Hand-over after the visit to a soft-fruit research station.

They grow raspberry canes in pots outdoors and weed the pots by hand, which costs them most of the summer. They want an outdoor wheeled robot with a six-axis arm and a gripper that pulls the weeds and carries them off. Five a year. This is a middle-priced product: a research budget, not a farm machine's.

What it has to do:
- Lift 1.5 kg (weed, roots and wet soil) at up to 600 mm from the arm's upright axis. The soil in the pots is 300 mm above the ground.
- Carry 25 N of pulled weeds.
- Drive between rows 750 mm apart, arm not counted, and turn round within a 3.5 m circle.
- Clear stones and drip hoses 80 mm high.
- Climb soft banks of 10 degrees at 0.8 m/s. It must not tip there with the arm stretched out sideways.
- Work three hours on a charge. Their chargers are for 24 V lithium iron phosphate batteries.
- Weigh no more than 50 kg, so that two people can load it.

What it has to carry: their laser scanner, which is 60 x 60 mm, 92 mm high, with two M3 threads in its foot at opposite corners of a 40 mm square. It needs a free view to the rear and to both sides. Their satellite antenna must sit at least 850 mm above the ground.

People walk behind it. They want a stop button at the rear and a radio stop. Either must halt everything, the wheels must then hold on the bank, and the arm must not drop freely.

It stays out in rain, mud and wet leaves. They repair it themselves, so one failed arm joint must not mean a new arm.

The designer's answer:

**1. What the pots and banks ask**

- Arm: the shoulder stands 686 mm above the ground, so the soil is 386 mm below it. The slant distance is √(600² + 386²) = 713 mm.
- Drive: 43 kg plus payload and weeds is 47 kg, or 461 N. A 10 degree bank takes 461 × 0.174 = 80 N, and soft soil at 0.15 takes 68 N. Together that is 148 N.
- Energy: 150 W on average (estimate) for three hours is 450 Wh. A 24 V 20 Ah battery holds 480 Wh.

**2. Four driven wheels, steered at the rear**

Skid steering needs no kingpins, but it drags all four tyres sideways. With friction of 0.7 that takes 461 × 0.7 × 0.215 = 69 N m, or 12.6 N m at each wheel. The wheel drives are rated at 8 N m. So the rear wheels steer and the front axle, which carries the arm, stays fixed.

- Tyres are 320 x 90 mm. With 250 mm tyres the rear beam would hang at 72 mm, under the 80 mm asked.
- Four wheels give 4 × 8 / 0.16 = 200 N against 148 N. At 60 rpm they run at 1.0 m/s.
- The wheelbase is 430 mm and the inner wheel locks at 22 degrees, which gives a circle of about 3.1 m over the basket.
- One rear wheel pulling alone at its rating turns the steering with 50 N × 0.085 m = 4.3 N m. The steering gearmotor is rated at 10 N m.

**3. Wheel loads stay out of the gearboxes**

Each axle runs in two 6004 bearings with centres 34 mm apart. They are the type with rubber seals on both sides (2RS), as the outer one faces the mud behind the hub. Taking a bump as three times a wheel's mean share of 115 N, the outer bearing sees 345 × 46.5 / 34 = 472 N, which is little for its size. The gearmotor's hollow output only takes the axle's 12 mm end and a key.

Gearmotor and bearing housing share four screws through an aluminium channel, the yoke. The front yokes bolt under an 8 mm plate. The rear ones turn on 12 mm pins, one of them the steering gearmotor's shaft, in bronze bushes, between a 6 mm plate above and a 10 mm steel beam below. Two pins in the beam stop them at full lock.

**4. Low battery, arm in front, electronics behind it**

Two 30 x 30 mm slotted rails with four cross members carry everything. The battery hangs below them in a folded tray, with the straps under it 90 mm above the ground.

The arm stands 40 mm behind the front axle. In the middle it would lose 175 mm of forward reach and have to work over the electronics.

Tipping, with the arm stretched sideways on the bank: arm and payload turn the rover over with about 28 N m. The rest of it holds with about 55 N m, taking its centre of mass as 300 mm up and in the middle. A full basket on the low side adds about 2.5 N m to the 28.

**5. Arm joints sized by the shoulder**

The links are 410 and 207 mm, and the wrist and hand add 295 mm, so the arm stretches to 912 mm. The 200 mm beyond the slant distance let the hand come down from above.

- Shoulder, hand 600 mm out: the payload takes 1.5 × 9.81 × 0.6 = 8.8 N m, and the arm's own weight about 16 N m (estimate). That makes 25 N m.
- The large joint gives 0.25 N m × 160 × 0.7 = 28 N m and is rated at 26 N m. With a 100:1 gear it would give 17.5 N m and fail.
- Wrist: with both bends turned one way, the payload hangs 255 mm from the forearm's axis. That is 3.8 N m, and about 5.4 N m with the hand (estimate). The small joint is rated at 3.6 N m, with a peak of 7 N m.

Two sizes of actuator serve six joints. Each is a complete unit with a frameless motor, strain wave gear, crossed-roller bearing, sensors and its own board. It plugs into an aluminium ring at each end and is held by radial screws under a silicone band. A failed joint is changed by undoing twelve screws and its plugs.

**6. Printed shells with metal only at the joints**

The shells are ASA with 3 mm walls (2.25 mm on the wrist links) and bonded rings. The necks of shoulder and forearm take bending across the printed layers, so their walls are 6 mm. Taking the shoulder's neck as an ellipse of 68 x 42 mm, the peak 37 N m gives about 3 MPa. A 3 mm wall would see 5.5 MPa.

**7. One finger against two**

Each finger has a lead-screw drive of 140 N on a 14 mm lever. At the pad, 67 mm from the pivot, that is 140 × 14 / 67 = about 29 N. Holding 14.7 N between two faces then needs a friction of 0.25, so the pads are rubber. The tip is sprung and curls round a stem once the finger's root meets it.

**8. Scanner and antenna above the stack**

The scanner sits on the rear enclosure with its window about 545 to 579 mm up, over the computer and the enclosure. Its blind quarter faces the arm. The antenna tops a 20 x 20 mm mast, 947 mm up.

**9. Cables, water and stopping**

- Supply and data run inside the arm through slip rings and 6 mm tubes. Two camera wires and a radio wire run outside, so the controller keeps the base and wrist joints within half a turn each way.
- Housings have foam gaskets. Their cables enter through membrane grommets or glands, with drip loops at several entries. The deck, the rear enclosure, the arm's base and the hand have drains.
- Electrical parts outside the housings are bought sealed to IP65, with their leads fitted.
- Either stop halts all motor drivers at once and opens the contactor half a second later. Spring-applied brakes then hold the wheels. The arm has no brakes: a relay lays its supply on a 1 ohm resistor, so the motors slow its sinking.

**Making, at five a year**

No mould for a large plastic part pays at this volume.
- Frame, mast, arm post: sawn profile, drilled or tapped.
- Plates: laser-cut, most then drilled in jigs. Their edges are tumbled, or milled on the two longest.
- Yokes: sawn channel, bored.
- Housings, flanges, rings, hubs, axles: turned. On the joints' end plates, bearing seat and spigot are cut in one chucking.
- Shells, fingers, enclosures: printed, with pin holes drilled to size afterwards.
- Bands: pressed silicone in a simple mould. Gaskets and pads: laser-cut sheet.
- Basket: bent stainless wire, welded.
- Bought: wheels, gearmotors, strain wave gears, frameless motors, bearings, finger drives, battery, and the electronics except the joints' drive boards, which are made to our own layout.

**Assembly**

1. Frame, slot nuts, front plate.
2. Rear plate with stop box and axle post; front wheel drives.
3. Steering gearmotor, rear knuckles, then the beam over their lower pins, then the track rod. No pressing force passes through the frame, and a knuckle comes out once rod and beam are off and, on the left, the set screw is loosened.
4. Battery, deck, drivers, enclosures, basket, lid, scanner.
5. Arm post with its plates, then the arm from the base outward: actuator, screws, next link, band.
6. Hand, wheels, outside wires.

**Check against the brief**

- 1.5 kg at 600 mm: met only in part. The shoulder needs an estimated 25 of its 26 N m, which is to be worked out from weighed parts and tested. At its worst angle the wrist needs 5.4 N m, over its rating, so there the load may only be held briefly. The controller must therefore carry it with the hand pointing down: the wrist's two bends of 60 degrees are 90 mm apart, so the payload then hangs at most 90 × sin 60° = 78 mm beside the forearm's axis, which takes 1.1 N m, or at most 2.7 N m with the hand.
- Weeds, 25 N: strength isn't shown. At rest the weeds load the basket's upper screws with about 94 N between them; the printed wall behind them must be worked out for bumps, the basket's own weight and summer heat. Missed for room: the liner holds 2.3 litres, which loose weeds fill well before they weigh 25 N. Before release, basket and liner must grow to a volume worked out from weighed weeds, without standing further out into the row or narrowing the scanner's view, and its screws and tipping must be checked again.
- 750 mm rows: met, about 650 mm at full lock. The basket stands 97 mm outside the right front tyre.
- 3.5 m circle: met, about 3.1 m.
- 80 mm clearance: met, 90 mm on hard ground, less the few millimetres that the tyres give under load.
- Bank and speed: met on paper; soil drag to be tested.
- Tipping: met on paper; to be tested.
- Three hours: 3.2 h at the estimated power, from a new battery. That is too close to call met: the power must be added up part by part, then tested.
- 24 V charging: met, lithium iron phosphate; which plug their chargers have must be asked.
- 50 kg: 43 kg estimated; to be weighed.
- Scanner: its two M3 threads are matched, at opposite corners of a 40 mm square. View met to the rear and sides. Further forward, the mast, the antenna's lead and a rod aerial cut narrow slices.
- Antenna: met, 947 mm.
- Stops and wheel brakes: to be tested. On the bank each brake must hold 80 × 0.16 / 4 = 3.2 N m at its wheel, which its specification doesn't state yet. The stop button is at the rear but only 223 mm up; ISO 13850 asks for 0.6 to 1.7 m, so it must move up without blocking the scanner's view to the rear. The arm sinks and does not hold; how fast must be worked out from the motors' winding resistance.
- Rain and mud: specified, but not shown yet. The sealing of the station's own scanner and antenna has to be asked. The computer, router, radio modem, USB hub, steering driver, rear converter and two terminal blocks, among others, stand in the open, where plain types would let water in, so each is specified to IP65. The gasketed housings and the joints' bands are to be tested.
- Joint repair: met.
- Price: not costed; before release the parts must be priced and the station asked for its budget.

Beyond the brief, at full stretch 1.5 kg needs about 32 N m at the shoulder, which is over its rating but under its 37 N m peak. Even 1 kg needs about 27.5 N m there, so the controller must draw a load in from full stretch at once and not hold it there.

The model doesn't have the larger basket or the higher stop button yet: it still has the basket with the 2.3 litre liner, and the button at 223 mm.

design.py (build123d, millimetres) builds the pieces and their assembly, and ends with product, the parts list, where each made piece names the folder of its shop programs. Its other words: bodies: what moves as one, the first standing still; joins: how the copies of a body hold; joints: a tree, each at 0 in the pose drawn; stops: copies that meet at the end of a range; loops: pins that close a linkage; couples: gears, screws, belts and cables; rolls: how it runs on the floor; springs: their two ends; cables: drawn only; order: each copy with the way it comes from, and how far; show: about six seconds of the product at work; along: threaded on before the wire is fixed; carries: the load of its use; yearly: how many are made in a year; spec: the ratings, loads, sizes and flows of such a product; drives: what moves each axis; tools: tool points with their payload. Part 1 of 5:

FILE: design.py
"""Weeding rover: four driven wheels, a steered rear axle, and a six-axis arm with a three-finger hand."""

import functools
import math
from bisect import bisect
from collections import namedtuple
from contextlib import contextmanager
from itertools import accumulate, cycle

from build123d import *


# ---------------------------------------------------------------- chassis (+y is the front)
TYRE_R, TYRE_W, TREAD_BLOCKS, BEAD_R = 160, 90, 32, 76.2
WHEELBASE, FRONT_TRACK, REAR_TRACK = 430, 440, 410
FRONT_Y, REAR_Y = WHEELBASE / 2, -WHEELBASE / 2
KINGPIN_X, KINGPIN_D = 120, 12
KINGPIN_OFFSET = REAR_TRACK / 2 - KINGPIN_X
KINGPIN_JOURNAL, KINGPIN_SEAT, KINGPIN_TIGHT, KINGPIN_HEAD, KINGPIN_CLIP = 9, 10, 0.025, 2.5, (8, 16, 1)  # clip DIN 6799: groove, across, thick
STEER, STEER_LOCK = 16, 22
LOCK_PIN, LOCK_PIN_AHEAD = (8, 20), 10  # it stands in the beam, ahead of the kingpins' line, and stops the yoke
STEERING_ARM_BACK, STEERING_ARM_OUT, STEERING_ARM_T = 70, 19, 6  # Ackermann arms
ROD_END_REACH, ROD_BALL_W, TRACK_ROD_D = 30, 12, 18
TRACK_ROD_L = 2 * (KINGPIN_X + STEERING_ARM_OUT - ROD_END_REACH)

PROFILE, RAIL_X, RAIL_Y, RAIL_Z = 30, 87, (-185, 255), (208, 238)  # 30 x 30 profile, slot 8
CROSS_Y = (-170, -33, 175, 240)
CROSS_L, FRAME_EDGE = 2 * RAIL_X - PROFILE, RAIL_X + PROFILE / 2
FRAME_WASHER = (8.4, 23, 4)  # DIN 6340
DECK_T = 4
DECK_Z = RAIL_Z[1] + DECK_T
EDGE_BREAK = 0.4  # milled round the deck, the front plate and the rails' ends; smaller plates are tumbled

# A wheel's drive, along its axle from the middle of the tyre outward
YOKE_W, YOKE_H, YOKE_LEG, YOKE_T, YOKE_FACE, YOKE_BORE = 64, 80, 55, 8, -50, 46
YOKE_SCREWS = [(s * 22, u) for s in (-1, 1) for u in (22, 46)]
MOTOR_PITCH, MOTOR_FLANGE, MOTOR_CAN_D, MOTOR_CAN, MOTOR_END = 41, 6, 47, (-156, -126), -176  # the gear lies before the can, the brake behind it
AXLE_D, AXLE_SPIGOT, AXLE_BEARING_D, AXLE_BEARING_W = 20, 12, 42, 12  # bearings 6004-2RS, sealed on both sides
AXLE_BEARINGS, AXLE_SEAT = (-52.5, -18.5), AXLE_BEARING_D - 0.02  # N7
HUB_Z, HUB_FACE, HUB_PILOT, RIM_DISC, WHEEL_PCD = (-6.5, 22), 10, 40, 4, 76
HUB_BACK, HOUSING_FLANGE = HUB_FACE - 12, 11
HUB_WASHER = (13, 35, 5)  # DIN 6340
HUB_KEY, MOTOR_KEY = (6, 20, 7, 3.5), (4, 18, -67.5, 2.5)  # DIN 6885: width, length, middle, depth in the shaft
YOKE_TOP, YOKE_BOTTOM = TYRE_R + YOKE_H / 2, TYRE_R - YOKE_H / 2
BUSH_D, BUSH_FLANGE = 16, 2
KINGPIN_PLATE_T, FRONT_PLATE_T = 6, 8
BEAM_T, BEAM_TOP, TAIL_T = 10, 117, 3
AXLE_POST = (45, 30, RAIL_Z[0] - KINGPIN_PLATE_T - BEAM_TOP)
AXLE_POST_SCREWS = [(-14, REAR_Y), (14, REAR_Y)]
AXLE_POST_DOWELS = [(0, REAR_Y - 9), (0, REAR_Y + 9)]
KINGPIN_PLATE_SCREWS = [(s * RAIL_X, y) for s in (-1, 1) for y in (-172, -135)]
FRONT_PLATE_SCREWS = [(s * RAIL_X, FRONT_Y + y) for s in (-1, 1) for y in (-20, 20)]
FRONT_YOKE_SCREWS = [(s * (FRONT_TRACK / 2 + YOKE_FACE - u), FRONT_Y + y) for s in (-1, 1) for y, u in YOKE_SCREWS]
STEERING_MOTOR_SCREWS = [(-KINGPIN_X + x, REAR_Y + y) for x in (-17, 17) for y in (-17, 17)]

BATTERY, BATTERY_Y = (134, 236, 108), -5
TRAY_T, TRAY_BEND, TRAY_Z, TRAY_X, TRAY_Y, TRAY_WALL, TRAY_LIP, TRAY_EDGE = 2, 3, 92, 73, 124, 95, (52, 24), RAIL_X + 11
TRAY_SCREWS = [(s * RAIL_X, y) for s in (-1, 1) for y in (-75, 75)]

# ---------------------------------------------------------------- the stack
BOX_X, BOX_Y, BOX_TOP, BOX_WALL, LID_T, BOX_CORNER = (-125, 125), (-20, 125), 415, 4, 7, 6
LEDGE_T, MAST_PILLAR, BASKET_WALL = 12, 12, 8  # the walls are thicker where they carry load
BOX_SCREWS = [(s * RAIL_X, y) for s in (-1, 1) for y in (15, 72)]
LID_SCREWS = [(x, y) for x in (BOX_X[0] + 8, 8, 80) for y in (BOX_Y[0] + 6, BOX_Y[1] - 6)]
BOX_RIM, RIM_T = (8, 16), 11  # rim and foot, across and along: the lid's screws stand outside the gasket
GASKET_W, GASKET_T, GASKET_GROOVE = 4, 3, (5, 2)  # closed-cell foam, squeezed by a third
GROMMET_D, TRIPLE_D, CELL_D, CELL_PCD, DECK_DRAIN = 16, 25, 7.5, 12, (19, 103)  # a triple grommet has a cell for each cable
Entry = namedtuple("Entry", "at way d", defaults=(GROMMET_D,))  # a grommet: its place, its way out, its hole
DECK_GROMMETS = [Entry((0, 89, DECK_Z), (0, 0, 1), TRIPLE_D), *[Entry((s * x, y, DECK_Z), (0, 0, 1)) for x, y in ((15, 68), (55, -135)) for s in (-1, 1)]]
BOX_GROMMETS = [Entry((-60, BOX_Y[0], 285), (0, -1, 0), TRIPLE_D), Entry((60, BOX_Y[0], 291), (0, -1, 0)), Entry((BOX_X[0], 20, 376), (-1, 0, 0), TRIPLE_D),
                Entry((BOX_X[0], 85, 376), (-1, 0, 0), TRIPLE_D), Entry((BOX_X[1], 6, 300), (1, 0, 0), TRIPLE_D), Entry((100, BOX_Y[1], 340), (0, 1, 0), TRIPLE_D)]
Unit = namedtuple("Unit", "at size pitch turn", defaults=(0,))  # a bought box: its middle, its size, its two screws
WHEEL_DRIVERS = [Unit((s * 52, 68), (50, 54, 26), 60, 90) for s in (-1, 1)]
FUSE_BLOCK = Unit((0, 321), (166, 84, 36), 140)  # on the inside of the front wall
CONVERTER = Unit((48, 14), (44, 34, 26), 54)
CONTACTOR = Unit((0, 26), (38, 32, 52), 48, 90)
TERMINALS = [Unit((s * 68, -68), (44, 20, 20), 54) for s in (-1, 1)]
STOP_TERMINALS = TERMINALS[0]._replace(at=(-48, 18))
INERTIAL = Unit((-59, 4), (62, 28, 26), 40)
USB_HUB = Unit((-13, 1), (24, 34, 30), 14)
STEERING_DRIVER = Unit((-69, -214), (42, 22, 98), 24)
REAR_CONVERTER = Unit((9, -226), (94, 44, 56), 80)
STOP_RECEIVER = Unit((-78, 186), (50, 26, 104), 30)
COMPUTER_X, COMPUTER_Y, COMPUTER_H = (-112, 85), (20, 114), 28
ROUTER_X, MODEM_X, ROUTER_H = (-112, -36), (-33, 48), 16
ROUTER_PANEL, MODEM_PANEL = ((-92, -62), (74, 88)), ((0, 24), COMPUTER_Y)
STRAP_Y, STRAP_W, STRAP_T, STRAP_BAR = (35, 62, 99), 20, 1.5, (16, 2.5)  # each passes under two bars in the lid's top: wide, thick
LEAD_OFF_WALL, LEAD_CLIP_Z = 3, 320  # two leads run down the rear wall; a clip holds the left one
AERIAL_AT, AERIAL_L, AERIAL_STUD, AERIAL_INSERT = (-98, -5), 175, 5, 5  # its stud goes into a blind insert
TOWER_X, TOWER_Y, TOWER_TOP, TOWER_WALL, TOWER_SILL, COVER_T = (-33, 53), (-198, -155), 518, 4, 384, 3
TOWER_SCREWS = [(TOWER_X[0] - 9, CROSS_Y[0]), (TOWER_X[1] + 9, CROSS_Y[0])]
COVER_Z, COVER_EDGE, COVER_CORNER, COVER_TAB = (270, TOWER_SILL), 5.5, 12, (20, 10, 2)  # the tab lies on the sill: wide, long, thick
COVER_LIP, COVER_COLLAR = (2.4, 8), 5.6  # the lip stiffens the cover: thick, high; the collars set the gasket's squeeze
COVER_SCREWS = [(x, z) for x in (TOWER_X[0] + COVER_EDGE, TOWER_X[1] - COVER_EDGE) for z in (COVER_Z[0] + COVER_EDGE, COVER_Z[1] - COVER_EDGE)]
COVER_GLAND, SWITCH_HOLE, TOWER_WEEP_X = (5, 322), (10, 262), 40
NETWORK_SWITCH = Unit((10, 322), (90, 56, 22), 60, 90)  # on the wall behind the cover
RECEIVER_X, RECEIVER_Z = (14, 48), (460, 512)
RECEIVER_SCREWS, BRACKET_SCREWS = [(22, 470), (40, 470)], [(22, 432), (40, 432)]
SCANNER_AT, SCANNER_W, SINK_H, SINK_L, BRACKET_TOP, BRACKET_T, BRACKET_BEND, BRACKET_FOOT = (42, -93), 60, 12, 90, 491, 4, 4, 420
SCANNER_SCREWS = [(SCANNER_AT[0] + s * 20, SCANNER_AT[1] + s * 20) for s in (-1, 1)]
STOP_BOX_X, STOP_BOX_Y, STOP_BOX_H, STOP_BUTTON_X, STOP_GLAND_X = (-45, 112), (-303, -252), 34, -16, 76
STOP_BOX_SCREWS = [(x, y) for x in (STOP_BOX_X[0] + 8, STOP_BOX_X[1] - 8) for y in (STOP_BOX_Y[0] + 8, STOP_BOX_Y[1] - 8)]
STOP_BOX_WALL, STOP_BUTTON_WALL = 3, 6  # the wall behind the button takes the blow of a hand
STOP_BOX_FOOT = GASKET_GROOVE[1]  # the box stands on a flat gasket, squeezed to this
ISOLATOR_AT, ISOLATOR_PITCH = (94, -277), 34
MAST, MAST_X, MAST_L, MAST_SCREWS = 20, 113, 705, (275, 375)  # 20 x 20 profile, slot 6
MAST_Y = BOX_Y[0] - MAST / 2
MAST_NUT_POCKET = (8.4, 4)  # across flats, deep: the mast comes off from outside

BASKET_X, BASKET_Y, BASKET_Z, BASKET_CORNER = (130, 360), (15, 190), (340, 423), 14
HOOP_D, WIRE_D, WIRE_BEND, LOWER_HOOP_Z = 4, 2.5, 6, 354
CROSS_WIRES, CROSS_PITCH, LONG_WIRES, LONG_PITCH = 9, 23, 6, 26
HANGER_T, HANGER_Y, HANGER_Z = 3, (30, 175), (346, 430)
HANGER_SCREWS = [(y, z) for y in (50, 102) for z in (368, 400)]
LINER, LINER_WALL = (210, 159, 72), 1.2

# ---------------------------------------------------------------- the arm
ARM_Y, POST, POST_PORTS, POST_PLATE_T, FOOT_Z = 175, 60, 20, 8, 410
POST_Z = (RAIL_Z[1] + POST_PLATE_T, FOOT_Z - POST_PLATE_T)
POST_PLATE_SCREWS = [(s * RAIL_X, ARM_Y + y) for s in (-1, 1) for y in (-25, 25)]
POST_SCREWS = [(x * POST_PORTS, ARM_Y + y * POST_PORTS) for x in (-1, 1) for y in (-1, 1)]
BASE_H, BASE_WAIST, BASE_BORE, BASE_FLOOR, BASE_PCD, BASE_DRAIN = 110, 78, 72, 6, 56, (-32.5, 8)
SOCKET_Z, SOCKET_D, SOCKET_SEAT, SOCKET_GASKET, PANEL_NUT = 32, 16, (21, 1.5), (1, 0.8), 19  # spot face: across, deep; gasket: free, squeezed
ARM_CONTROLLER = Unit((0, 0), (34, 28, 22), 52, 135)
BRAKE_RELAY, BRAKE_RESISTOR = Unit((-16, -16), (26, 15, 20), 16, 135), Unit((16, 16), (26, 15, 12), 16, 135)
SHOULDER_H, UPPER_ARM, FOREARM = 166, 410, 207  # with the base, 276 from the foot to the shoulder
ELBOW_BACK, WRIST_FORWARD = 34, 44  # along the elbow's axis: the wrist lies 10 beside the shoulder
WRIST_ANGLE, WRIST_STEP, WRIST_BEND, GRASP = 60, 45, 38, 160
POSE = (-17, 81, 85, -150, 130, -110)  # J1 to J6
SHOULDER_RANGE, ELBOW_RANGE, FINGER_RANGE = 130, 160, 30  # to each side of upright, straight and half open
SHELL_WALL, BOND = 3, 0.5
WIRE_RANGE = 180  # J1 and the wrist could turn without end; the outside wires allow so much either way, and the controller keeps to it
NECK_TIE_Z, NECK_CLIP, NECK_CLIP_OUT, HAND_TIE, TIE_W, TIE_T = 91, (29.7, 6.7), 4.5, (33.6, 24), 4.8, 1.2  # the hand's tie: radius, place
SEAM_X, SEAM_Z, SEAM_LAP, SEAM_OVAL, TIE_HIGH = 275, 15, 25, (47, 44), 29.5

# Two sizes of actuator
Size = namedtuple("Size", "name seat case gear race gear_pcd gear_m out_pcd out_m pilot stator rotor web flange "
                          "ring_m ring_screw ring_z land ring spigot shell band dowel_r shoulder ratio")
LARGE = Size("Large", 75, 62, 62, 46, 55, 3, 35, 4, 22, 50, 28, 5, 11, 4, 10, 6, 11.5, 83, 78, 84, 88, 34.3, -20, 160)
SMALL = Size("Small", 58, 47, 46, 33, 40, 2.5, 24, 3, 14, 34, 19, 4, 9, 3, 8, 5, 9.5, 64, 61, 66, 69, 26.3, -19, 110)
SPLIT, FIT, RING_LIP, RING_EASE, BAND_STRETCH, BAND_WIPE, DOWEL_D = 0.5, 0.05, 2, 0.6, 0.978, 0.25, 2
RACE_Z, GEAR_FLOOR, STATOR_Z, WINDING_HEAD = (-9, -1), -17, (-36, -26), 2  # each head of the windings stands 1 clear of the metal
CASE_END, PLATE_NOSE, PLATE_RIM, PLATE_BACK, THERMAL_PAD_T = -40.5, 1.5, -43.5, -48, 0.5
ROTOR_BEARINGS, ROTOR_BEARING_D, ROTOR_BEARING_W, JOURNAL = (-23, -44), 19, 5, 10  # bearings 6800
ROTOR_SEAT, ROTOR_JOURNAL = ROTOR_BEARING_D + 0.02, JOURNAL + 0.004  # a bonded sliding fit, and k5
WAVE_SEAT, WAVE_FLAT = JOURNAL - 0.03, 4.5  # the wave generator slides on by hand and is bonded; a flat, so far from the axis, drives it
ROTOR_BODY, ROTOR_BORE, ROTOR_Z, TUBE_D, TUBE_WALL, TUBE_Z = 12.5, 7, (-46.5, -11.5), 6, 0.8, (-50.5, 4)
TUBE_BORE, TUBE_BUSH = TUBE_D - 2 * TUBE_WALL, (TUBE_D + 0.15, 4)  # the bush steadies the tube's free end: bore, length
BOARD_D, BOARD_FLATS, BOARD_T, BOARD_HOLE, BOARD_PCD, BOARD_SCREW_D, SENSOR_RECESS = 44, 39, 1.6, 11, 38, 2.7, (23, 2.5)
BOARD_Z = PLATE_BACK - THERMAL_PAD_T
BOARD_BACK = BOARD_Z - BOARD_T
PLUG_MOUTH, PLUG_Z, LEAD_R, LEAD_SLOT = BOARD_FLATS / 2 - 0.5, BOARD_BACK - 1, 15.5, 6  # the motor plugs in at +x, the bus at -x
# The rotor's angle is read by light, 0.75 from its disc, so that the output's sensor has one magnet only in its field
CODE_DISC_D, CODE_DISC_Z, CODE_TRACK_R, OUTPUT_MAGNET_D, OUTPUT_MAGNET_Z, OUTPUT_SENSOR_R = 19, (-46.8, -46.2), 7.95, 10, (-51, -47), 8.2
SLIP_D, SLIP_Z, SLIP_PCD, SLIP_GAP, SLIP_SPIGOT = 17, (-58, -51.5), 15, 0.5, 5  # its wire brushes spring across the gap

# The hand, along J6 from its joint: one finger stands against the other two
HAND_D, PALM_Z, PALM_SPIGOT, PALM_SCREW_Z, PALM_FLOOR, PALM_ROOF = 80, (64, 72, 108), 73.5, 68, 74, 3
FINGER_PIVOT_R, FINGER_PIVOT_Z, FINGER_DRIVE_R, FINGER_PIN, FINGER_GRIP, PIVOT_THREAD = 26, 90, 12, 5, 50, (4, 8)
FINGER_W, FINGER_TONGUE, FINGER_PLAY, KNUCKLE_PIN, PIN_PLAY = 18, 8, 0.6, (3, 16), 0.1  # the pins' holes are drilled after printing
FINGER_SLOT, PALM_WEB = FINGER_W + 0.8, 4  # the web between the two fingers carries the middle of their pivot
FINGER_LEVER, CRANK_ARM, TIP_HEEL = FINGER_PIVOT_R - FINGER_DRIVE_R, 18, (9, -3)  # a link joins the crank's arm to the tip's heel
FINGER_BONE, FINGER_LEAN, KNUCKLE_R, KNUCKLE_RANGE = 44, 10, 5, 55
TIP_L, TIP_W, TIP_FACE, PAD_T = 41, 22, 11.6, 3
FINGER_SHUT = 25  # here the pads lie flat on each other; the rest of the range takes up the play and squeezes
KNUCKLE_WIRE, KNUCKLE_COIL, KNUCKLE_LEG, KNUCKLE_LEG_LEAN = 0.6, (6.2, 3.2), 14, 15  # the spring; its coil: across, long
FINGER_MOTOR_SCREWS, FINGER_MOTOR_FLANGE, FINGER_MOTOR_END, FINGER_LEAD = [(23.5, -5.5), (23.5, 5.5)], 5, 22, 1
NOSE_BORE, NOSE_PLAY, NOSE_RING, NOSE_GROOVE, NOSE_RING_Z = 18.5, 0.1, (15, 2), (15.3, 2.6), 70  # O-ring: bore, cord; its groove: across, wide
NUT_H, WIPER_T = 6, 1  # a wiper at each end of the nut sweeps screw and rod
GUIDE_R, GUIDE_D, SCREW_BEARING_Z, FINGER_SOCKETS = 6.5, 4, (102.6, 104.6), (-3.5, 3.5)  # the nut's guide rod takes its side load
CAMERA_X, CAMERA_Z, CAMERA_TILT, CAMERA_PITCH = 57, 62, 25, 20  # it looks in between the fingers

# The shells' outsides: place, width, lowest and highest, fullness (upper, lower), widest line
UPPER_ARM_ROWS = [(0, 92, 4, 63, (2.4, 5), 20), (45, 83, 5, 61, (2.4, 5), 22), (105, 74, 3, 56, (2.6, 3.4), 28),
                  (200, 61, -9, 49, (2.8, 2.8), 19), (290, 55, -15, 41, (2.8, 2.6), 13), (335, 64, -26, 33, (2.4, 3.2), -1),
                  (372, 79, -30, 30, (2.1, 5), -12), (UPPER_ARM, 86, -30, 30, (2.05, 5), -14)]
FOREARM_ROWS = [(0, 86, -35, -4, (5, 2.8), -19), (42, 70, -36, -5, (4, 2.4), -20), (78, 54, -36, -1, (2.2, 2.2), -19),
                (112, 45, -23, 19, (2, 2), -2), (138, 43, -6, 51, (2, 2), 22), (156, 53.5, 9, 73, (2, 2), 42),
                (186, 66, 11, 77, (2, 2), WRIST_FORWARD), (FOREARM - SMALL.land, 66, 11, 77, (2, 2), WRIST_FORWARD)]
SHOULDER_ROWS = [(LARGE.land, 84, -42, 42, (2, 2), 0), (28, 84, -42, 42, (2, 2), 0), (50, 78, -35, 42, (2, 2), 4),
                 (75, 69, -9, 44, (2.2, 2.4), 18), (102, 68, 4, 46, (2.4, 3.5), 23), (132, 79, 4, 43, (2.4, 5), 21),
                 (SHOULDER_H, 86, 4, 38, (2.4, 5), 20)]
# The necks carry their joints' peak torque across the layers: from where to where they run, and their wall
SHOULDER_NECK, FOREARM_NECK, NECK_WALL = (70, 140), (40, 140), 6
INLINE_PLUG = (0, 26, 145)  # joins the leads of J1 and J2 in the shoulder
RADIO_AT, RADIO, RADIO_PITCH = (26, 50, 134), (44, 24, 76), 50  # on the back of the shoulder

# Standard screws: head across, head high, key, pitch
CAP = {2.5: (4.5, 2.5, 2), 3: (5.5, 3, 2.5), 4: (7, 4, 3), 5: (8.5, 5, 4), 6: (10, 6, 5), 8: (13, 8, 6)}
BUTTON = {4: (7.6, 2.2, 2.5), 5: (9.5, 2.75, 3), 6: (10.5, 3.3, 4), 8: (14, 4.4, 5)}
PITCH = {2.5: 0.45, 3: 0.5, 4: 0.7, 5: 0.8, 6: 1, 8: 1.25, 12: 1.75}
CLEAR = {2.5: 2.9, 3: 3.4, 4: 4.5, 5: 5.5, 6: 6.6, 8: 9}
WASHER = {5: (5.3, 10, 1), 6: (6.4, 12, 1.6)}
SEALING_WASHER = (4.1, 9, 1)
TAPPING_PILOT, TAPPING_CLEAR, WEEP_D = 2.3, 3.4, 2
UP, DOWN = (0, 0, 1), (0, 0, -1)


# ================================================================ features
def middle(pair):
    return (pair[0] + pair[1]) / 2


def span(pair):
    return pair[1] - pair[0]


def across(size, at=0):
    return at - size / 2, at + size / 2


def inset(pair, by):
    return pair[0] + by, pair[1] - by


def circle_of(count, pcd, first=0):
    turns = [math.radians(first + 360 * k / count) for k in range(count)]
    return [(pcd / 2 * math.cos(t), pcd / 2 * math.sin(t)) for t in turns]


def screws_of(unit):
    return [(unit.at[0] + x, unit.at[1] + y) for x, y in circle_of(2, unit.pitch, unit.turn)]


def outline(corners, plane=Plane.XY):
    """A sketch through corners (x, y), or (x, y, radius)."""
    with BuildSketch(plane) as sketch:
        Polygon(*[c[:2] for c in corners], align=None)
        for radius in sorted({c[2] for c in corners if len(c) > 2}):
            spots = [Vector(c[:2]) for c in corners if c[2:] == (radius,)]
            fillet([v for v in sketch.vertices() if any((Vector(v) - s).length < 1e-6 for s in spots)], radius)
    return sketch.sketch


def both_sides(half):
    """An outline from its right half."""
    return half + [(-c[0], *c[1:]) for c in reversed(half)]


def prism(corners, height, plane=Plane.XY, mode=Mode.ADD):
    extrude(outline(corners, plane.offset(height[0])), span(height), dir=plane.z_dir, mode=mode)


def block(x, y, z, corner=0, plane=Plane.XY, mode=Mode.ADD):
    with BuildSketch(plane.offset(z[0])) as sketch:
        with Locations((middle(x), middle(y))):
            RectangleRounded(span(x), span(y), corner) if corner else Rectangle(span(x), span(y))
    extrude(sketch.sketch, span(z), dir=plane.z_dir, mode=mode)


def rounds(d, z, at=((0, 0),), plane=Plane.XY, mode=Mode.ADD):
    with BuildSketch(plane.offset(z[0])) as sketch:
        with Locations(*at):
            Circle(d / 2)
    extrude(sketch.sketch, span(z), dir=plane.z_dir, mode=mode)


def hexagon(flats, z, mode=Mode.ADD):
    with BuildSketch(Plane.XY.offset(z[0])) as sketch:
        RegularPolygon(flats / 2, 6, major_radius=False)
    extrude(sketch.sketch, span(z), mode=mode)


def chamfered(section):
    """A half section's points (r, z), with each (r, z, chamfer) broken."""
    points = []
    for k, (r, z, *chamfer_size) in enumerate(section):
        if not chamfer_size:
            points.append((r, z))
            continue
        for other in (section[k - 1], section[(k + 1) % len(section)]):
            share = chamfer_size[0] / math.dist((r, z), other[:2])
            points.append((r + (other[0] - r) * share, z + (other[1] - z) * share))
    return points


def turned(section, mode=Mode.ADD):
    revolve(outline(chamfered(section), Plane.XZ), Axis.Z, mode=mode)


def sleeve(bore, d, z):
    turned([(bore / 2, z[0]), (d / 2, z[0]), (d / 2, z[1]), (bore / 2, z[1])])


# A machined hole: its mouth, its way in, drill and depth; thread and its length; countersink, counterbore; reamed size
Bore = namedtuple("Bore", "at along d depth through thread length sink counter ream", defaults=(False, 0, 0, 0, None, 0))


def clearance(at, along, m, depth, sunk=False, counter=None):
    return Bore(at, along, CLEAR[m], depth, True, sink=round(2.24 * m + sunk * 2, 2) if sunk is not False else 0, counter=counter)


def tapped(at, along, m, length, through=False):
    return Bore(at, along, round(m - PITCH[m], 2), length if through else length + 3 * PITCH[m], through, m, length)


def reamed(at, along, d, depth, through=False):
    return Bore(at, along, d - (0.2 if d < 8 else 0.5), depth if through else depth + 1, through, length=depth, ream=d)


def drill(holes):
    cutters = []
    for hole in holes:
        r, size = hole.d / 2, (hole.thread or hole.ream or hole.d) / 2
        if hole.sink:
            side = [(hole.sink / 2 + 0.2, 0.2), (size, size - hole.sink / 2)]
        elif hole.counter:
            side = [(hole.counter[0] / 2, 0.2), (hole.counter[0] / 2, -hole.counter[1]), (size, -hole.counter[1])]
        else:
            side = [(size, 0.2)]
        if hole.through:
            side += [(size, -hole.depth - 0.6), (0, -hole.depth - 0.6)]
        else:
            side += [(size, -hole.length), (r, -hole.length)] * (size > r) + [(r, -hole.depth), (0, -hole.depth - 0.3 * hole.d)]
        face = Face(Wire.make_polygon([(x, 0, z) for x, z in [(0, 0.2), *side]]))
        cutters.append(Solid.revolve(face, 360, Axis.Z).moved(facing(hole.at, -Vector(hole.along))))
    add(cutters, mode=Mode.SUBTRACT)


def facing(at, way=UP):
    """A place whose z points that way."""
    return Location(Plane(origin=at, z_dir=way))


def radial(count, r, z, first=0):
    """Mouths and ways in of holes round a cylinder."""
    return [((x * r, y * r, z), (-x, -y, 0)) for x, y in circle_of(count, 2, first)]


# ---------------------------------------------------------------- lofted shells
def shell_section(x, width, z0, z1, upper, lower, mid):
    """A closed outline across x; upper and lower say how full it is: 2 an ellipse, 5 nearly square."""
    edges, turns = [], [k * math.pi / 400 for k in range(401)]
    for high, power in ((z1 - mid, upper), (z0 - mid, lower)):
        rise = [abs(math.sin(t)) ** (2 / power) if 0 < k < 400 else 0 for k, t in enumerate(turns)]
        fine = [Vector(x, width / 2 * math.copysign(abs(math.cos(t)) ** (2 / power), math.cos(t)), mid + high * r) for t, r in zip(turns, rise)]
        run = [0, *accumulate((b - a).length for a, b in zip(fine, fine[1:]))]
        spots = [(bisect(run, s := run[-1] * k / 12) - 1, s) for k in range(1, 12)]
        points = [fine[0], *(fine[i] + (fine[i + 1] - fine[i]) * ((s - run[i]) / (run[i + 1] - run[i])) for i, s in spots), fine[-1]]
        ways = [Vector(0, 0, way * high).normalized() * (run[-1] / 12) for way in (1, -1)]
        edges.append(Edge.make_spline(points, ways, parameters=list(range(13)), scale=False))
    return Wire(edges)


def bowl(row, way):
    """Rows that close a shell round a joint's axis."""
    x, width, z0, z1, upper, lower, mid = row
    rows = []
    for angle in (7, 14, 22, 32, 44, 58, 74):
        out = math.cos(math.radians(angle))
        high, low = ((1 - out ** n) ** (1 / n) for n in (upper, lower))
        rows.append((x + way * out * width / 2, width * math.sin(math.radians(angle)), mid + (z0 - mid) * low, mid + (z1 - mid) * high, upper, lower, mid))
    return rows[::-way]


def evenly(rows, count=40):
    """Rows at even steps, on curves that pass through the given ones without overshooting them."""
    steps = [math.hypot(b[0] - a[0], max(abs(b[1] - a[1]) / 2, abs(b[2] - a[2]), abs(b[3] - a[3]))) for a, b in zip(rows, rows[1:])]
    rates = [[(v - u) / h for u, v in zip(a, b)] for a, b, h in zip(rows, rows[1:], steps)]
    slopes = [rates[0], *([2 * p * q / (p + q) if p * q > 0 else 0 for p, q in zip(a, b)] for a, b in zip(rates, rates[1:])), rates[-1]]
    out = []
    for i in range(count):
        s, k = i * sum(steps) / (count - 1), 0
        while k < len(steps) - 1 and s > steps[k]:
            s, k = s - steps[k], k + 1
        t, h = s / steps[k], steps[k]
        out.append([(1 + 2 * t) * (1 - t) ** 2 * a + t * (1 - t) ** 2 * h * p + t * t * (3 - 2 * t) * b + t * t * (t - 1) * h * q
                    for a, b, p, q in zip(rows[k], rows[k + 1], slopes[k], slopes[k + 1])])
    return out


def skin(rows, wall=0, start=False, end=False, count=26, plane=Plane.XY):
    """A smooth solid through the rows, with a bowl at its start or end; with a wall, the room inside it."""
    rows = [(x, width, z0, z1, *full, mid) for x, width, z0, z1, full, mid in rows]
    near = [(rows[max(k - 1, 0)], rows[min(k + 1, len(rows) - 1)]) for k in range(len(rows))]
    thick = [[wall * math.hypot(1, (b[i] - a[i]) / (b[0] - a[0])) for i in (2, 3)] for a, b in near]
    rows = [(r[0], r[1] - 2 * wall, r[2] + low, r[3] - high, *r[4:]) for r, (low, high) in zip(rows, thick)]
    rows = (bowl(rows[0], -1) if start else []) + rows + (bowl(rows[-1], 1) if end else [])
    return Solid.make_loft([plane * shell_section(*row) for row in evenly(rows, count)])


# ================================================================ actuators
def housing_section(size):
    seat, case, stator = (size.seat - FIT) / 2, size.case / 2, size.stator / 2
    front = ROTOR_BEARINGS[0]
    return [(size.gear / 2, -SPLIT, 0.5), (seat, -SPLIT, 0.5), (seat, size.shoulder, 0.5), (case, size.shoulder), (case, CASE_END, 0.5),
            (stator, CASE_END, 0.4), (stator, STATOR_Z[1]), (stator - 1, STATOR_Z[1]), (stator - 1, front), (ROTOR_SEAT / 2, front, 0.4),
            (ROTOR_SEAT / 2, front + ROTOR_BEARING_W), (8, front + ROTOR_BEARING_W), (8, GEAR_FLOOR), (size.gear / 2, GEAR_FLOOR)]


def gear_screws(size):
    return circle_of(6, size.gear_pcd)


def plate_screws(size):
    return circle_of(3, (size.stator + size.case) // 2, 30)


BOARD_SCREWS = [circle_of(1, BOARD_PCD, angle)[0] for angle in (90, 225, 315)]


def housing_holes(size):
    return ([tapped((x, y, GEAR_FLOOR), DOWN, size.gear_m, 9) for x, y in gear_screws(size)]
            + [tapped((x, y, CASE_END), UP, 2.5, 6.5) for x, y in plate_screws(size)]
            + [reamed((size.dowel_r, 0, size.shoulder), UP, DOWEL_D, 4)]
            + [tapped(at, way, size.ring_m, (size.seat - size.gear) / 2, True) for at, way in radial(6, size.seat / 2, -size.ring_z, 30)])


def housing(size):
    with BuildPart() as part:
        turned(housing_section(size))
        drill(housing_holes(size))
    return part.part


def flange_section(size):
    seat, pocket, pilot, tube = (size.seat - FIT) / 2, size.gear / 2 - 0.5, (size.pilot - FIT) / 2, (TUBE_D + 0.03) / 2
    return [(tube, size.web, 0.4), (pocket, size.web), (pocket, size.flange, 0.4), (seat, size.flange, 0.5), (seat, SPLIT, 0.5),
            (pilot, SPLIT), (pilot, -3, 0.5), (tube, -3, 0.4)]


def flange_holes(size):
    return ([clearance((x, y, size.web), DOWN, size.out_m, size.web - SPLIT) for x, y in circle_of(6, size.out_pcd)]
            + [reamed((size.dowel_r, 0, size.flange), DOWN, DOWEL_D, 4)]
            + [tapped(at, way, size.ring_m, 8.5) for at, way in radial(6, size.seat / 2, size.ring_z, 30)])


def output_flange(size):
    with BuildPart() as part:
        turned(flange_section(size))
        drill(flange_holes(size))
    return part.part


def end_plate_section(size):
    spigot, case, nose = (size.stator - FIT) / 2, size.case / 2, CASE_END + PLATE_NOSE
    floor = ROTOR_BEARINGS[1] - 0.5  # room for the wave spring
    recess, recess_top = SENSOR_RECESS[0] / 2, PLATE_BACK + SENSOR_RECESS[1]
    back = [(case, PLATE_RIM, 0.4), (BOARD_D / 2 + 1, PLATE_RIM), (BOARD_D / 2 + 1, PLATE_BACK, 0.4)] if size is LARGE else [(case, PLATE_BACK, 0.4)]
    return [(ROTOR_BEARING_D / 2, nose, 0.4), (spigot, nose, 0.4), (spigot, CASE_END), (case, CASE_END, 0.4), *back,
            (recess, PLATE_BACK, 0.2), (recess, recess_top), (8, recess_top, 0.2), (8, floor), (ROTOR_BEARING_D / 2, floor)]


def end_plate_holes(size):
    thick, rim = CASE_END - PLATE_BACK, CASE_END - PLATE_RIM
    fixing = [clearance((x, y, PLATE_RIM), UP, 2.5, rim) if size is LARGE else clearance((x, y, PLATE_BACK), UP, 2.5, thick, counter=(5, thick - rim))
              for x, y in plate_screws(size)]
    return fixing + [tapped((x, y, PLATE_BACK), UP, 2.5, thick + PLATE_NOSE * (size is LARGE), True) for x, y in BOARD_SCREWS]


def end_plate(size):
    with BuildPart() as part:
        turned(end_plate_section(size))
        drill(end_plate_holes(size))
        with BuildSketch(Plane.XY.offset(PLATE_BACK)):  # the motor's leads lie in from the side, plug and all
            SlotCenterPoint((size.case / 2, 0), (LEAD_R, 0), LEAD_SLOT)
        extrude(amount=CASE_END + PLATE_NOSE - PLATE_BACK, mode=Mode.SUBTRACT)
    return part.part


def ring_seat(size, output):
    """How deep the actuator goes into a link's ring."""
    return size.flange if output else -size.shoulder


def ring_length(size, output):
    return size.land + 8 if output else ring_seat(size, output) + RING_LIP


def ring_outside(size, output):
    return size.ring - RING_EASE * output  # the band grips the housing's ring; only its lip touches the output's


def ring_section(size, output):
    bore, outside, spigot, lip = size.seat / 2, ring_outside(size, output) / 2, size.spigot / 2, size.case / 2 + 0.5
    seat, length = ring_seat(size, output), ring_length(size, output)
    top = [(spigot - 1.5, length), (spigot - 1.5, seat + RING_LIP), (lip, seat + RING_LIP)] if output else [(lip, length)]
    return [(bore, SPLIT, 0.5), (outside, SPLIT, 0.4), (outside, size.land), (spigot, size.land), (spigot, length, 0.4), *top, (lip, seat), (bore, seat)]


def ring_holes(size, output):
    outside = ring_outside(size, output)
    return ([clearance(at, way, size.ring_m, (outside - size.seat) / 2, sunk=0.2) for at, way in radial(6, outside / 2, size.ring_z, 30)]
            + [Bore((size.dowel_r, 0, ring_seat(size, output) + RING_LIP), DOWN, DOWEL_D + 0.4, RING_LIP, True)])


def link_ring(size, output):
    with BuildPart() as part:
        turned(ring_section(size, output))
        drill(ring_holes(size, output))
    return part.part


def band_section(size):
    """Its lip wipes the output's ring beyond the screws, under an edge that sheds water."""
    half, wiper = size.land - 0.3, ring_outside(size, True) / 2 - BAND_WIPE
    grip, clear = round(BAND_STRETCH * size.ring, 1) / 2, size.ring / 2
    return [(grip, -half), (size.band / 2, -half, 0.8), (size.band / 2, half, 1.8), (wiper, half), (wiper, half - 0.3), (clear, half - 0.8), (clear, 0), (grip, 0)]


def band(size):
    with BuildPart() as part:
        turned(band_section(size))
    return part.part


def make_large_housing(): return housing(LARGE)
def make_small_housing(): return housing(SMALL)
def make_large_output_flange(): return output_flange(LARGE)
def make_small_output_flange(): return output_flange(SMALL)
def make_large_end_plate(): return end_plate(LARGE)
def make_small_end_plate(): return end_plate(SMALL)
def make_large_housing_ring(): return link_ring(LARGE, False)
def make_small_housing_ring(): return link_ring(SMALL, False)
def make_large_output_ring(): return link_ring(LARGE, True)
def make_small_output_ring(): return link_ring(SMALL, True)
def make_large_band(): return band(LARGE)
def make_small_band(): return band(SMALL)


WAVE_HUB = ROTOR_BEARINGS[0] + ROTOR_BEARING_W  # the wave generator's hub stops on the bearing's inner ring
WAVE_FLAT_Z = (WAVE_HUB + 1, ROTOR_Z[1])
ROTOR_SHAFT_SECTION = [(ROTOR_BORE / 2, ROTOR_Z[1], 0.3), (WAVE_SEAT / 2, ROTOR_Z[1], 0.4), (WAVE_SEAT / 2, WAVE_HUB), (ROTOR_JOURNAL / 2, WAVE_HUB - 0.2),
                       (ROTOR_JOURNAL / 2, ROTOR_BEARINGS[0]), (ROTOR_BODY / 2, ROTOR_BEARINGS[0], 0.3),
                       (ROTOR_BODY / 2, ROTOR_BEARINGS[1] + ROTOR_BEARING_W, 0.3), (ROTOR_JOURNAL / 2, ROTOR_BEARINGS[1] + ROTOR_BEARING_W),
                       (ROTOR_JOURNAL / 2, ROTOR_Z[0], 0.4), (ROTOR_BORE / 2, ROTOR_Z[0], 0.3)]


def make_rotor_shaft():
    with BuildPart() as part:
        turned(ROTOR_SHAFT_SECTION)
        block(across(JOURNAL), (WAVE_FLAT, JOURNAL), WAVE_FLAT_Z, mode=Mode.SUBTRACT)
    return part.part


def make_cable_tube():
    with BuildPart() as part:
        sleeve(TUBE_BORE, TUBE_D, TUBE_Z)
    return part.part


def board_outline():
    with BuildSketch() as sketch:
        Circle(BOARD_D / 2)
        Rectangle(BOARD_FLATS, 2 * BOARD_D, mode=Mode.INTERSECT)
    return sketch.sketch


BOARD_HOLES = [(x, -y) for x, y in BOARD_SCREWS]  # board and pad lie face down


def board_shaped(bore, thick):
    with BuildPart() as part:
        extrude(board_outline(), thick)
        rounds(bore, (0, thick), mode=Mode.SUBTRACT)
        rounds(BOARD_SCREW_D, (0, thick), BOARD_HOLES, mode=Mode.SUBTRACT)
    return part.part


def make_drive_board(): return board_shaped(BOARD_HOLE, BOARD_T)
def make_thermal_pad(): return board_shaped(SENSOR_RECESS[0], THERMAL_PAD_T)  # it insulates the board's underside; silicone on glass cloth


# ---------------------------------------------------------------- bought for the actuators
def ring_part(bore, d, z, edge=0.3):
    with BuildPart() as part:
        turned([(bore / 2, z[0], edge), (d / 2, z[0], edge), (d / 2, z[1], edge), (bore / 2, z[1], edge)])
    return part.part


def bearing_ring(bore, d, width, outer):
    land, edge = round(bore + 0.32 * (d - bore), 1) / 2, min(0.05 * width, 0.5)
    with BuildPart() as part:
        if outer:
            turned([(land + 0.2, 0), (d / 2, 0, edge), (d / 2, width, edge), (land + 0.2, width)])
        else:
            turned([(bore / 2, 0, edge), (land, 0), (land, width), (bore / 2, width, edge)])
        with Locations((0, 0, width / 2)):
            Torus(land + 0.16 * width, 0.24 * width - 0.03 * outer, mode=Mode.ADD if outer else Mode.SUBTRACT)
    return part.part


def stator(size):
    """Laminations, with the windings' heads standing out at both ends."""
    bore, outside, (low, high) = size.rotor / 2 + 0.4, (size.stator - FIT) / 2, STATOR_Z
    back, front = inset(STATOR_Z, -WINDING_HEAD)
    with BuildPart() as part:
        turned([(bore, low), (bore + 1, low), (bore + 1, back, 0.8), (outside - 2, back, 0.8), (outside - 2, low), (outside, low),
                (outside, high, 0.3), (outside - 2, high), (outside - 2, front, 0.8), (bore + 1, front, 0.8), (bore + 1, high), (bore, high)])
    return part.part


def rotor_magnets(size):
    return ring_part(ROTOR_BODY + FIT, size.rotor, inset(STATOR_Z, -0.5))


def flex_radius(size):
    return size.race / 2 - 1.5


def circular_spline(size):
    teeth, relief, outside = flex_radius(size) + 0.15, size.race / 2 + 0.5, (size.gear - FIT) / 2
    with BuildPart() as part:
        turned([(teeth, GEAR_FLOOR), (outside, GEAR_FLOOR, 0.5), (outside, RACE_Z[0]), (relief, RACE_Z[0]), (relief, GEAR_FLOOR + 5), (teeth, GEAR_FLOOR + 5)])
        rounds(CLEAR[size.gear_m], (GEAR_FLOOR, RACE_Z[0]), gear_screws(size), mode=Mode.SUBTRACT)
    return part.part


def flexspline(size):
    r, top = flex_radius(size), RACE_Z[0]
    with BuildPart() as part:
        turned([(r - 0.5, GEAR_FLOOR + 0.5), (r, GEAR_FLOOR + 0.5), (r, top), (6, top), (6, top - 1), (r - 0.5, top - 1)])
    return part.part


def wave_generator(size):
    r, bore, top = flex_radius(size) - 0.65, JOURNAL / 2, GEAR_FLOOR + 5
    with BuildPart() as part:
        turned([(bore, WAVE_HUB, 0.3), (6.2, WAVE_HUB), (6.2, GEAR_FLOOR + 0.6), (r, GEAR_FLOOR + 0.6), (r, top), (bore, top)])
        block(across(6), (WAVE_FLAT + FIT, bore), (WAVE_FLAT_Z[0] + 0.5, top))
    return part.part


RACE_SCREW_Z = RACE_Z[1] - 3.2


def outer_race(size):
    with BuildPart() as part:
        sleeve(size.race, size.gear - FIT, RACE_Z)
        rounds(CLEAR[size.gear_m], RACE_Z, gear_screws(size), mode=Mode.SUBTRACT)
        rounds(CAP[size.gear_m][0] + 0.4, (RACE_SCREW_Z, RACE_Z[1]), gear_screws(size), mode=Mode.SUBTRACT)
    return part.part


def inner_race(size):
    with BuildPart() as part:
        turned([(size.pilot / 2, RACE_Z[0]), (size.race / 2 - 0.05, RACE_Z[0]), (size.race / 2 - 0.05, SPLIT), (size.pilot / 2, SPLIT, 0.4)])
        rounds(size.out_m, (RACE_Z[0] + 1, SPLIT), circle_of(6, size.out_pcd), mode=Mode.SUBTRACT)
    return part.part


def make_rotor_encoder_disc():
    """Its hub stops on the bearing's inner ring."""
    bore, hub, (face, back) = (JOURNAL + FIT) / 2, ROTOR_BODY / 2, CODE_DISC_Z
    with BuildPart() as part:
        turned([(bore, face), (CODE_DISC_D / 2, face), (CODE_DISC_D / 2, back), (hub, back), (hub, ROTOR_BEARINGS[1]), (bore, ROTOR_BEARINGS[1], 0.3)])
    return part.part


def make_slip_ring_body():
    bore = TUBE_D / 2 + SLIP_GAP
    with BuildPart() as part:
        turned([(bore, SLIP_Z[0]), (SLIP_D / 2, SLIP_Z[0], 1.5), (SLIP_D / 2, SLIP_Z[1]), (bore, SLIP_Z[1], 0.5)])
        rounds(1.5, (SLIP_Z[1], BOARD_BACK), circle_of(4, SLIP_PCD, 45))
    return part.part


def make_slip_ring_rotor():
    """No thicker than the cable tube, whose end it plugs; its leads run straight up the tube."""
    r, spigot, top = TUBE_D / 2 - 0.1, (TUBE_BORE - FIT) / 2, TUBE_Z[0] + SLIP_SPIGOT
    with BuildPart() as part:
        turned([(0, SLIP_Z[0]), (r, SLIP_Z[0], 0.5), (r, TUBE_Z[0]), (spigot, TUBE_Z[0]), (spigot, top, 0.2), (0, top)])
    return part.part


# ================================================================ the arm's shells
def ring_socket(size, output, plane):
    """The bore in a shell that a link's ring is bonded into."""
    rounds(size.spigot + BOND, (size.land - 1, ring_length(size, output) + 0.5), plane=plane, mode=Mode.SUBTRACT)


def joint_flat(plane, run_out, wall=0):
    """Takes off the flat beside a joint, which runs out into the shell; with a wall, keeps the room away from it."""
    flat, run, drop = run_out
    top = LARGE.land + wall * math.hypot(1, drop / run)
    section = [(0, -60), (flat + run + wall, -60), (flat + run + wall, top - drop), (flat, top), (0, top)]
    revolve(outline(section, Plane(plane.origin, plane.x_dir, -plane.y_dir)), Axis(plane.origin, plane.z_dir), mode=Mode.SUBTRACT)


def room_beside_joint(room, output, plane, run_out):
    """The room leaves a wall behind the flat, and a collar round the ring."""
    with BuildPart() as part:
        add(room)
        joint_flat(plane, run_out, SHELL_WALL)
        rounds(LARGE.shell + 1, (LARGE.land, ring_length(LARGE, output)), plane=plane, mode=Mode.SUBTRACT)
    return part.part


def necked(rows, neck):
    """The rows of a shell's room, drawn in where the neck has a thicker wall."""
    more = [NECK_WALL - SHELL_WALL if neck[0] < row[0] < neck[1] else 0 for row in rows]
    return [(x, width - 2 * m, z0 + m, z1 - m, *rest) for (x, width, z0, z1, *rest), m in zip(rows, more)]


BASE_SECTION = [(0, 0), (42, 0, 0.5), (42, BASE_FLOOR, 1), (BASE_WAIST / 2, BASE_FLOOR + 3), (BASE_WAIST / 2, 58), (LARGE.shell / 2, 76), (LARGE.shell / 2, BASE_H - LARGE.land, 0.4),
                ((LARGE.spigot + 0.1) / 2, BASE_H - LARGE.land, 0.4), ((LARGE.spigot + 0.1) / 2, 86), (BASE_BORE / 2, 80), (BASE_BORE / 2, BASE_FLOOR), (0, BASE_FLOOR)]
BASE_SCREWS, BRAKE_SCREWS = circle_of(4, BASE_PCD), screws_of(BRAKE_RELAY) + screws_of(BRAKE_RESISTOR)
BASE_HOLES = ([clearance((x, y, 0), UP, 5, BASE_FLOOR) for x, y in BASE_SCREWS]
              + [tapped((x, y, 0), UP, 4, BASE_FLOOR, True) for x, y in screws_of(ARM_CONTROLLER)]
              + [clearance((x, y, 0), UP, 4, BASE_FLOOR, sunk=0.2) for x, y in BRAKE_SCREWS]
              + [Bore((*BASE_DRAIN, 0), UP, 4, BASE_FLOOR, True)])
SOCKET_HOLE = Bore((BASE_WAIST / 2, 0, SOCKET_Z), (-1, 0, 0), SOCKET_D + 0.5, 4, True, counter=SOCKET_SEAT)


def make_arm_base():
    with BuildPart() as part:
        turned(BASE_SECTION)
        drill([*BASE_HOLES, SOCKET_HOLE])
    return part.part


SHOULDER_UPRIGHT, J2_OUTPUT = (Plane((0, 0, z), x_dir=UP, z_dir=(0, 1, 0)) for z in (0, SHOULDER_H))
RADIO_FACE, RADIO_SCREWS = Plane(RADIO_AT, x_dir=(-1, 0, 0), z_dir=(0, 1, 0)), [(14, y) for y in across(RADIO_PITCH)]


def make_shoulder():
    run_out, rows = (74, 22, 27), necked(SHOULDER_ROWS, SHOULDER_NECK)
    with BuildPart() as room:
        add(room_beside_joint(skin(rows, SHELL_WALL, end=True, plane=SHOULDER_UPRIGHT), True, J2_OUTPUT, run_out))
        rounds(2 * LARGE.shell, (0, ring_length(LARGE, True)), mode=Mode.SUBTRACT)
    with BuildPart() as part:
        add(skin(SHOULDER_ROWS, end=True, plane=SHOULDER_UPRIGHT))
        rounds(9, (-26, 0), RADIO_SCREWS, RADIO_FACE)  # bosses for the radio
        joint_flat(J2_OUTPUT, run_out)
        add(room.part, mode=Mode.SUBTRACT)
        ring_socket(LARGE, True, Plane.XY)
        ring_socket(LARGE, True, J2_OUTPUT)
        rounds(8, (-13, 0), RADIO_SCREWS, RADIO_FACE)
        rounds(TAPPING_PILOT, (-11, 0), RADIO_SCREWS, RADIO_FACE, Mode.SUBTRACT)
    return part.part

UPPER_ARM_JOINTS = (Plane.XY, Plane((UPPER_ARM, 0, -ELBOW_BACK)))
SEAM = Plane((SEAM_X, 0, SEAM_Z), x_dir=(0, 1, 0), z_dir=(1, 0, 0))


def seam_oval(less, x, mode):
    with BuildSketch(SEAM.offset(x[0])) as sketch:
        Ellipse(SEAM_OVAL[0] / 2 - less, SEAM_OVAL[1] / 2 - less)
    extrude(sketch.sketch, span(x), mode=mode)


@functools.cache
def upper_arm():
    run_out, room = (82, 50, 16), skin(UPPER_ARM_ROWS, SHELL_WALL, True, True, 44)
    for plane in UPPER_ARM_JOINTS:
        room = room_beside_joint(room, False, plane, run_out)
    with BuildPart() as hollow:
        add(room)
        block(across(200), across(200), (-SEAM_LAP - 1, 6), plane=SEAM, mode=Mode.SUBTRACT)
    with BuildPart() as part:
        add(skin(UPPER_ARM_ROWS, 0, True, True, 44))
        for plane in UPPER_ARM_JOINTS:
            joint_flat(plane, run_out)
        add(hollow.part, mode=Mode.SUBTRACT)
        for plane in UPPER_ARM_JOINTS:
            ring_socket(LARGE, False, plane)
    return part.part


# The upper arm is longer than the printer's room; its two parts are bonded under the cable tie
def make_upper_arm_root():
    with BuildPart() as part:
        add(upper_arm())
        split(bisect_by=SEAM, keep=Keep.BOTTOM)
        seam_oval(0, (-SEAM_LAP - 2, 1), Mode.SUBTRACT)
    return part.part


def make_upper_arm_tip():
    with BuildPart() as part:
        add(upper_arm())
        split(bisect_by=SEAM, keep=Keep.TOP)
        seam_oval(BOND / 2, (-SEAM_LAP, 0), Mode.ADD)
        seam_oval(SHELL_WALL, (-SEAM_LAP, 7), Mode.SUBTRACT)
    return part.part


def girth(shell, plane):
    """Points just outside a shell, round the plane's origin."""
    edge = section(shell, plane, mode=Mode.PRIVATE).face().outer_wire()
    return [tuple(1.012 * plane.to_local_coords(edge @ (k / 48)))[:2] for k in range(48)]


def cable_tie(points, head, clip=0):
    """It lies on those points; its head stands out along the x of its plane, and may have a clip for a lead."""
    with BuildPart() as part:
        add(strap(sorted(points, key=lambda p: math.atan2(p[1], p[0])), TIE_W, TIE_T))
        block((0.6, 5.6 + clip), across(6), across(7.5), 1, head)
        if clip:
            rounds(clip, across(6), [(NECK_CLIP_OUT, 0)], Plane(Location(head) * Rot(90, 0, 0)), Mode.SUBTRACT)
    return part.part


def make_cable_tie():
    """It lies round the seam, and over the two outside wires."""
    points = [(x, y) for x, y in girth(skin(UPPER_ARM_ROWS, 0, True, True, 44), SEAM) if x > 0 or abs(y) > 14] + [(-TIE_HIGH - 1.6, -4), (-TIE_HIGH - 1.6, 3)]
    return cable_tie(points, Plane(max(points, key=lambda p: p[1] - p[0]), (-1, 1, 0), UP))


NECK = Plane((0, 23, NECK_TIE_Z))
NECK_HEAD = Plane(Vector(NECK_CLIP) - (0, NECK.origin.Y), (1, -1, 0), UP)


def make_neck_tie():
    """It lies round the shoulder's neck, across the run-out of the joint's flat."""
    points = girth(skin(SHOULDER_ROWS, end=True, plane=SHOULDER_UPRIGHT), NECK.offset(-TIE_W / 2))
    return cable_tie([(x, y + 0.3 if y > 0 else max(y, -20.4)) for x, y in points if y > 0 or abs(x) > 14], NECK_HEAD, clip=3)


def make_hand_tie():
    """It lies round the hand's neck, and over the camera's two wires."""
    r = HAND_TIE[0]
    return cable_tie([p for p in circle_of(48, 2 * r) if p[0] < 0.9 * r] + [(r + 2.6, y) for y in across(5)], Plane((0, -r, 0), (0, -1, 0), UP))


J3_OUTPUT = Plane((0, 0, 0), x_dir=(1, 0, 0), z_dir=DOWN)
J4_HOUSING = Plane((FOREARM, 0, WRIST_FORWARD), x_dir=UP, z_dir=(-1, 0, 0))


def make_forearm():
    run_out, rows = (68, 14, 17), necked(FOREARM_ROWS, FOREARM_NECK)
    with BuildPart() as room:
        add(room_beside_joint(skin(rows, SHELL_WALL, start=True, count=44), True, J3_OUTPUT, run_out))
        rounds(2 * SMALL.shell, (0, ring_length(SMALL, False)), plane=J4_HOUSING, mode=Mode.SUBTRACT)
    with BuildPart() as part:
        add(skin(FOREARM_ROWS, start=True, count=44))
        joint_flat(J3_OUTPUT, run_out)
        add(room.part, mode=Mode.SUBTRACT)
        ring_socket(LARGE, True, J3_OUTPUT)
        ring_socket(SMALL, False, J4_HOUSING)
    return part.part


WRIST = Pos(0, 0, WRIST_STEP) * Rot(0, WRIST_ANGLE, 0) * Pos(0, 0, WRIST_STEP)  # from one wrist joint to the next


def make_wrist_link():
    straight = WRIST_STEP - WRIST_BEND * math.tan(math.radians(WRIST_ANGLE / 2))
    with BuildPart() as part:
        with BuildSketch(Plane.XY.offset(straight)) as wall:
            Circle(SMALL.shell / 2)
            Circle((SMALL.spigot + BOND) / 2, mode=Mode.SUBTRACT)
        revolve(axis=Axis((WRIST_BEND, 0, straight), (0, 1, 0)), revolution_arc=WRIST_ANGLE)
        extrude(wall.sketch, SMALL.land - straight)
        extrude(wall.sketch.moved(WRIST * Pos(0, 0, -2 * straight)), straight - SMALL.land)
    return part.part


# ================================================================ the hand
CAMERA_FACE = Plane((CAMERA_X, 0, CAMERA_Z), x_dir=(0, 1, 0), z_dir=Vector(1, 0, 0).rotate(Axis.Y, -CAMERA_TILT))
PALM_SCREWS = radial(3, HAND_D / 2, PALM_SCREW_Z, 30)


def hand_section(neck, rim):
    with BuildSketch(Plane.XZ) as sketch:
        with BuildLine():
            Polyline((neck, 19), (neck, SMALL.land), (0, SMALL.land), (0, PALM_Z[1]), (rim, PALM_Z[1]), (rim, PALM_Z[0] - 1))
            Spline((neck, 19), (rim, PALM_Z[0] - 1), tangents=((0, 1), (0, 1)))
        make_face()
    return sketch.sketch


def make_hand_shell():
    with BuildPart() as part:
        revolve(hand_section(SMALL.shell / 2, HAND_D / 2), Axis.Z)
        block(across(30), across(14), (-36, 0), 3, CAMERA_FACE)
        revolve(hand_section((SMALL.spigot + BOND) / 2, HAND_D / 2 - SHELL_WALL), Axis.Z, mode=Mode.SUBTRACT)
        rounds(TAPPING_PILOT, (-12, 0), circle_of(2, CAMERA_PITCH), CAMERA_FACE, Mode.SUBTRACT)
        drill([Bore(at, way, TAPPING_CLEAR, SHELL_WALL, True) for at, way in PALM_SCREWS])
        drill([Bore(at, way, WEEP_D, SHELL_WALL, True) for at, way in radial(3, HAND_D / 2, PALM_Z[0] - WEEP_D / 2, 90)])  # they drain the hanging hand
    return part.part


def finger_planes():
    """Each finger's own frame: x outward, z along the hand."""
    return [Plane((0, 0, 0), (0, 1, 0), UP), *(Plane((x, 0, 0), (0, -1, 0), UP) for x in across(FINGER_SLOT + PALM_WEB))]


PIVOT_PLANES = [Plane((0, s * FINGER_PIVOT_R, FINGER_PIVOT_Z), (0, s, 0), (s, 0, 0)) for s in (1, -1)]
PALM_HOLES = ([Bore(tuple(plane.origin + plane.z_dir * FINGER_GRIP / 2), tuple(-plane.z_dir), FINGER_PIN + FIT, FINGER_GRIP, True) for plane in PIVOT_PLANES]
              + [Bore(tuple(plane.from_local_coords((FINGER_DRIVE_R, 0, PALM_Z[0]))), UP, NOSE_BORE, PALM_FLOOR - PALM_Z[0], True, sink=NOSE_BORE + 1.5)
                 for plane in finger_planes()])


def make_palm():
    low, seat, top = PALM_Z
    slot = across(FINGER_SLOT)
    with BuildPart() as part:
        revolve(outline([(0, low), (PALM_SPIGOT / 2, low), (PALM_SPIGOT / 2, seat), (HAND_D / 2, seat), (HAND_D / 2 - 2, top, 12), (0, top)], Plane.XZ), Axis.Z)
        for plane in finger_planes():
            block((GUIDE_R - GUIDE_D, HAND_D), slot, (PALM_FLOOR, top - PALM_ROOF), plane=plane, mode=Mode.SUBTRACT)
            block((FINGER_DRIVE_R + 1, HAND_D), slot, (PALM_FLOOR, top), plane=plane, mode=Mode.SUBTRACT)
            rounds(TAPPING_PILOT, (low, PALM_FLOOR - 1.2), FINGER_MOTOR_SCREWS, plane, Mode.SUBTRACT)
            rounds(GUIDE_D + 0.1, (top - PALM_ROOF, top), [(GUIDE_R, 0)], plane, Mode.SUBTRACT)
        for beside in PIVOT_PLANES:
            for length in ((FINGER_GRIP / 2, HAND_D / 2), (-HAND_D / 2, -FINGER_GRIP / 2)):  # room for the pivot's head and nut
                block((-6.5, 20), across(13), length, 6, beside, Mode.SUBTRACT)
        drill(PALM_HOLES)
        drill([Bore(at, way, TAPPING_PILOT, 13.5) for at, way in PALM_SCREWS])
    return part.part


# A finger, from its pivot: x outward, y along the hand. It closes as one until its root meets something; then the tip curls round that
ROOT_PLACE = Rot(0, 0, -FINGER_LEAN)
KNUCKLE_PLACE = ROOT_PLACE * Pos(0, FINGER_BONE)
TIP_PLACE = KNUCKLE_PLACE * Rot(0, 0, FINGER_LEAN - FINGER_SHUT)
HEEL_PLACE, CRANK_PIN_PLACE = TIP_PLACE * Pos(TIP_HEEL), Pos(CRANK_ARM, 0)
FINGER_LINK = HEEL_PLACE.position - CRANK_PIN_PLACE.position
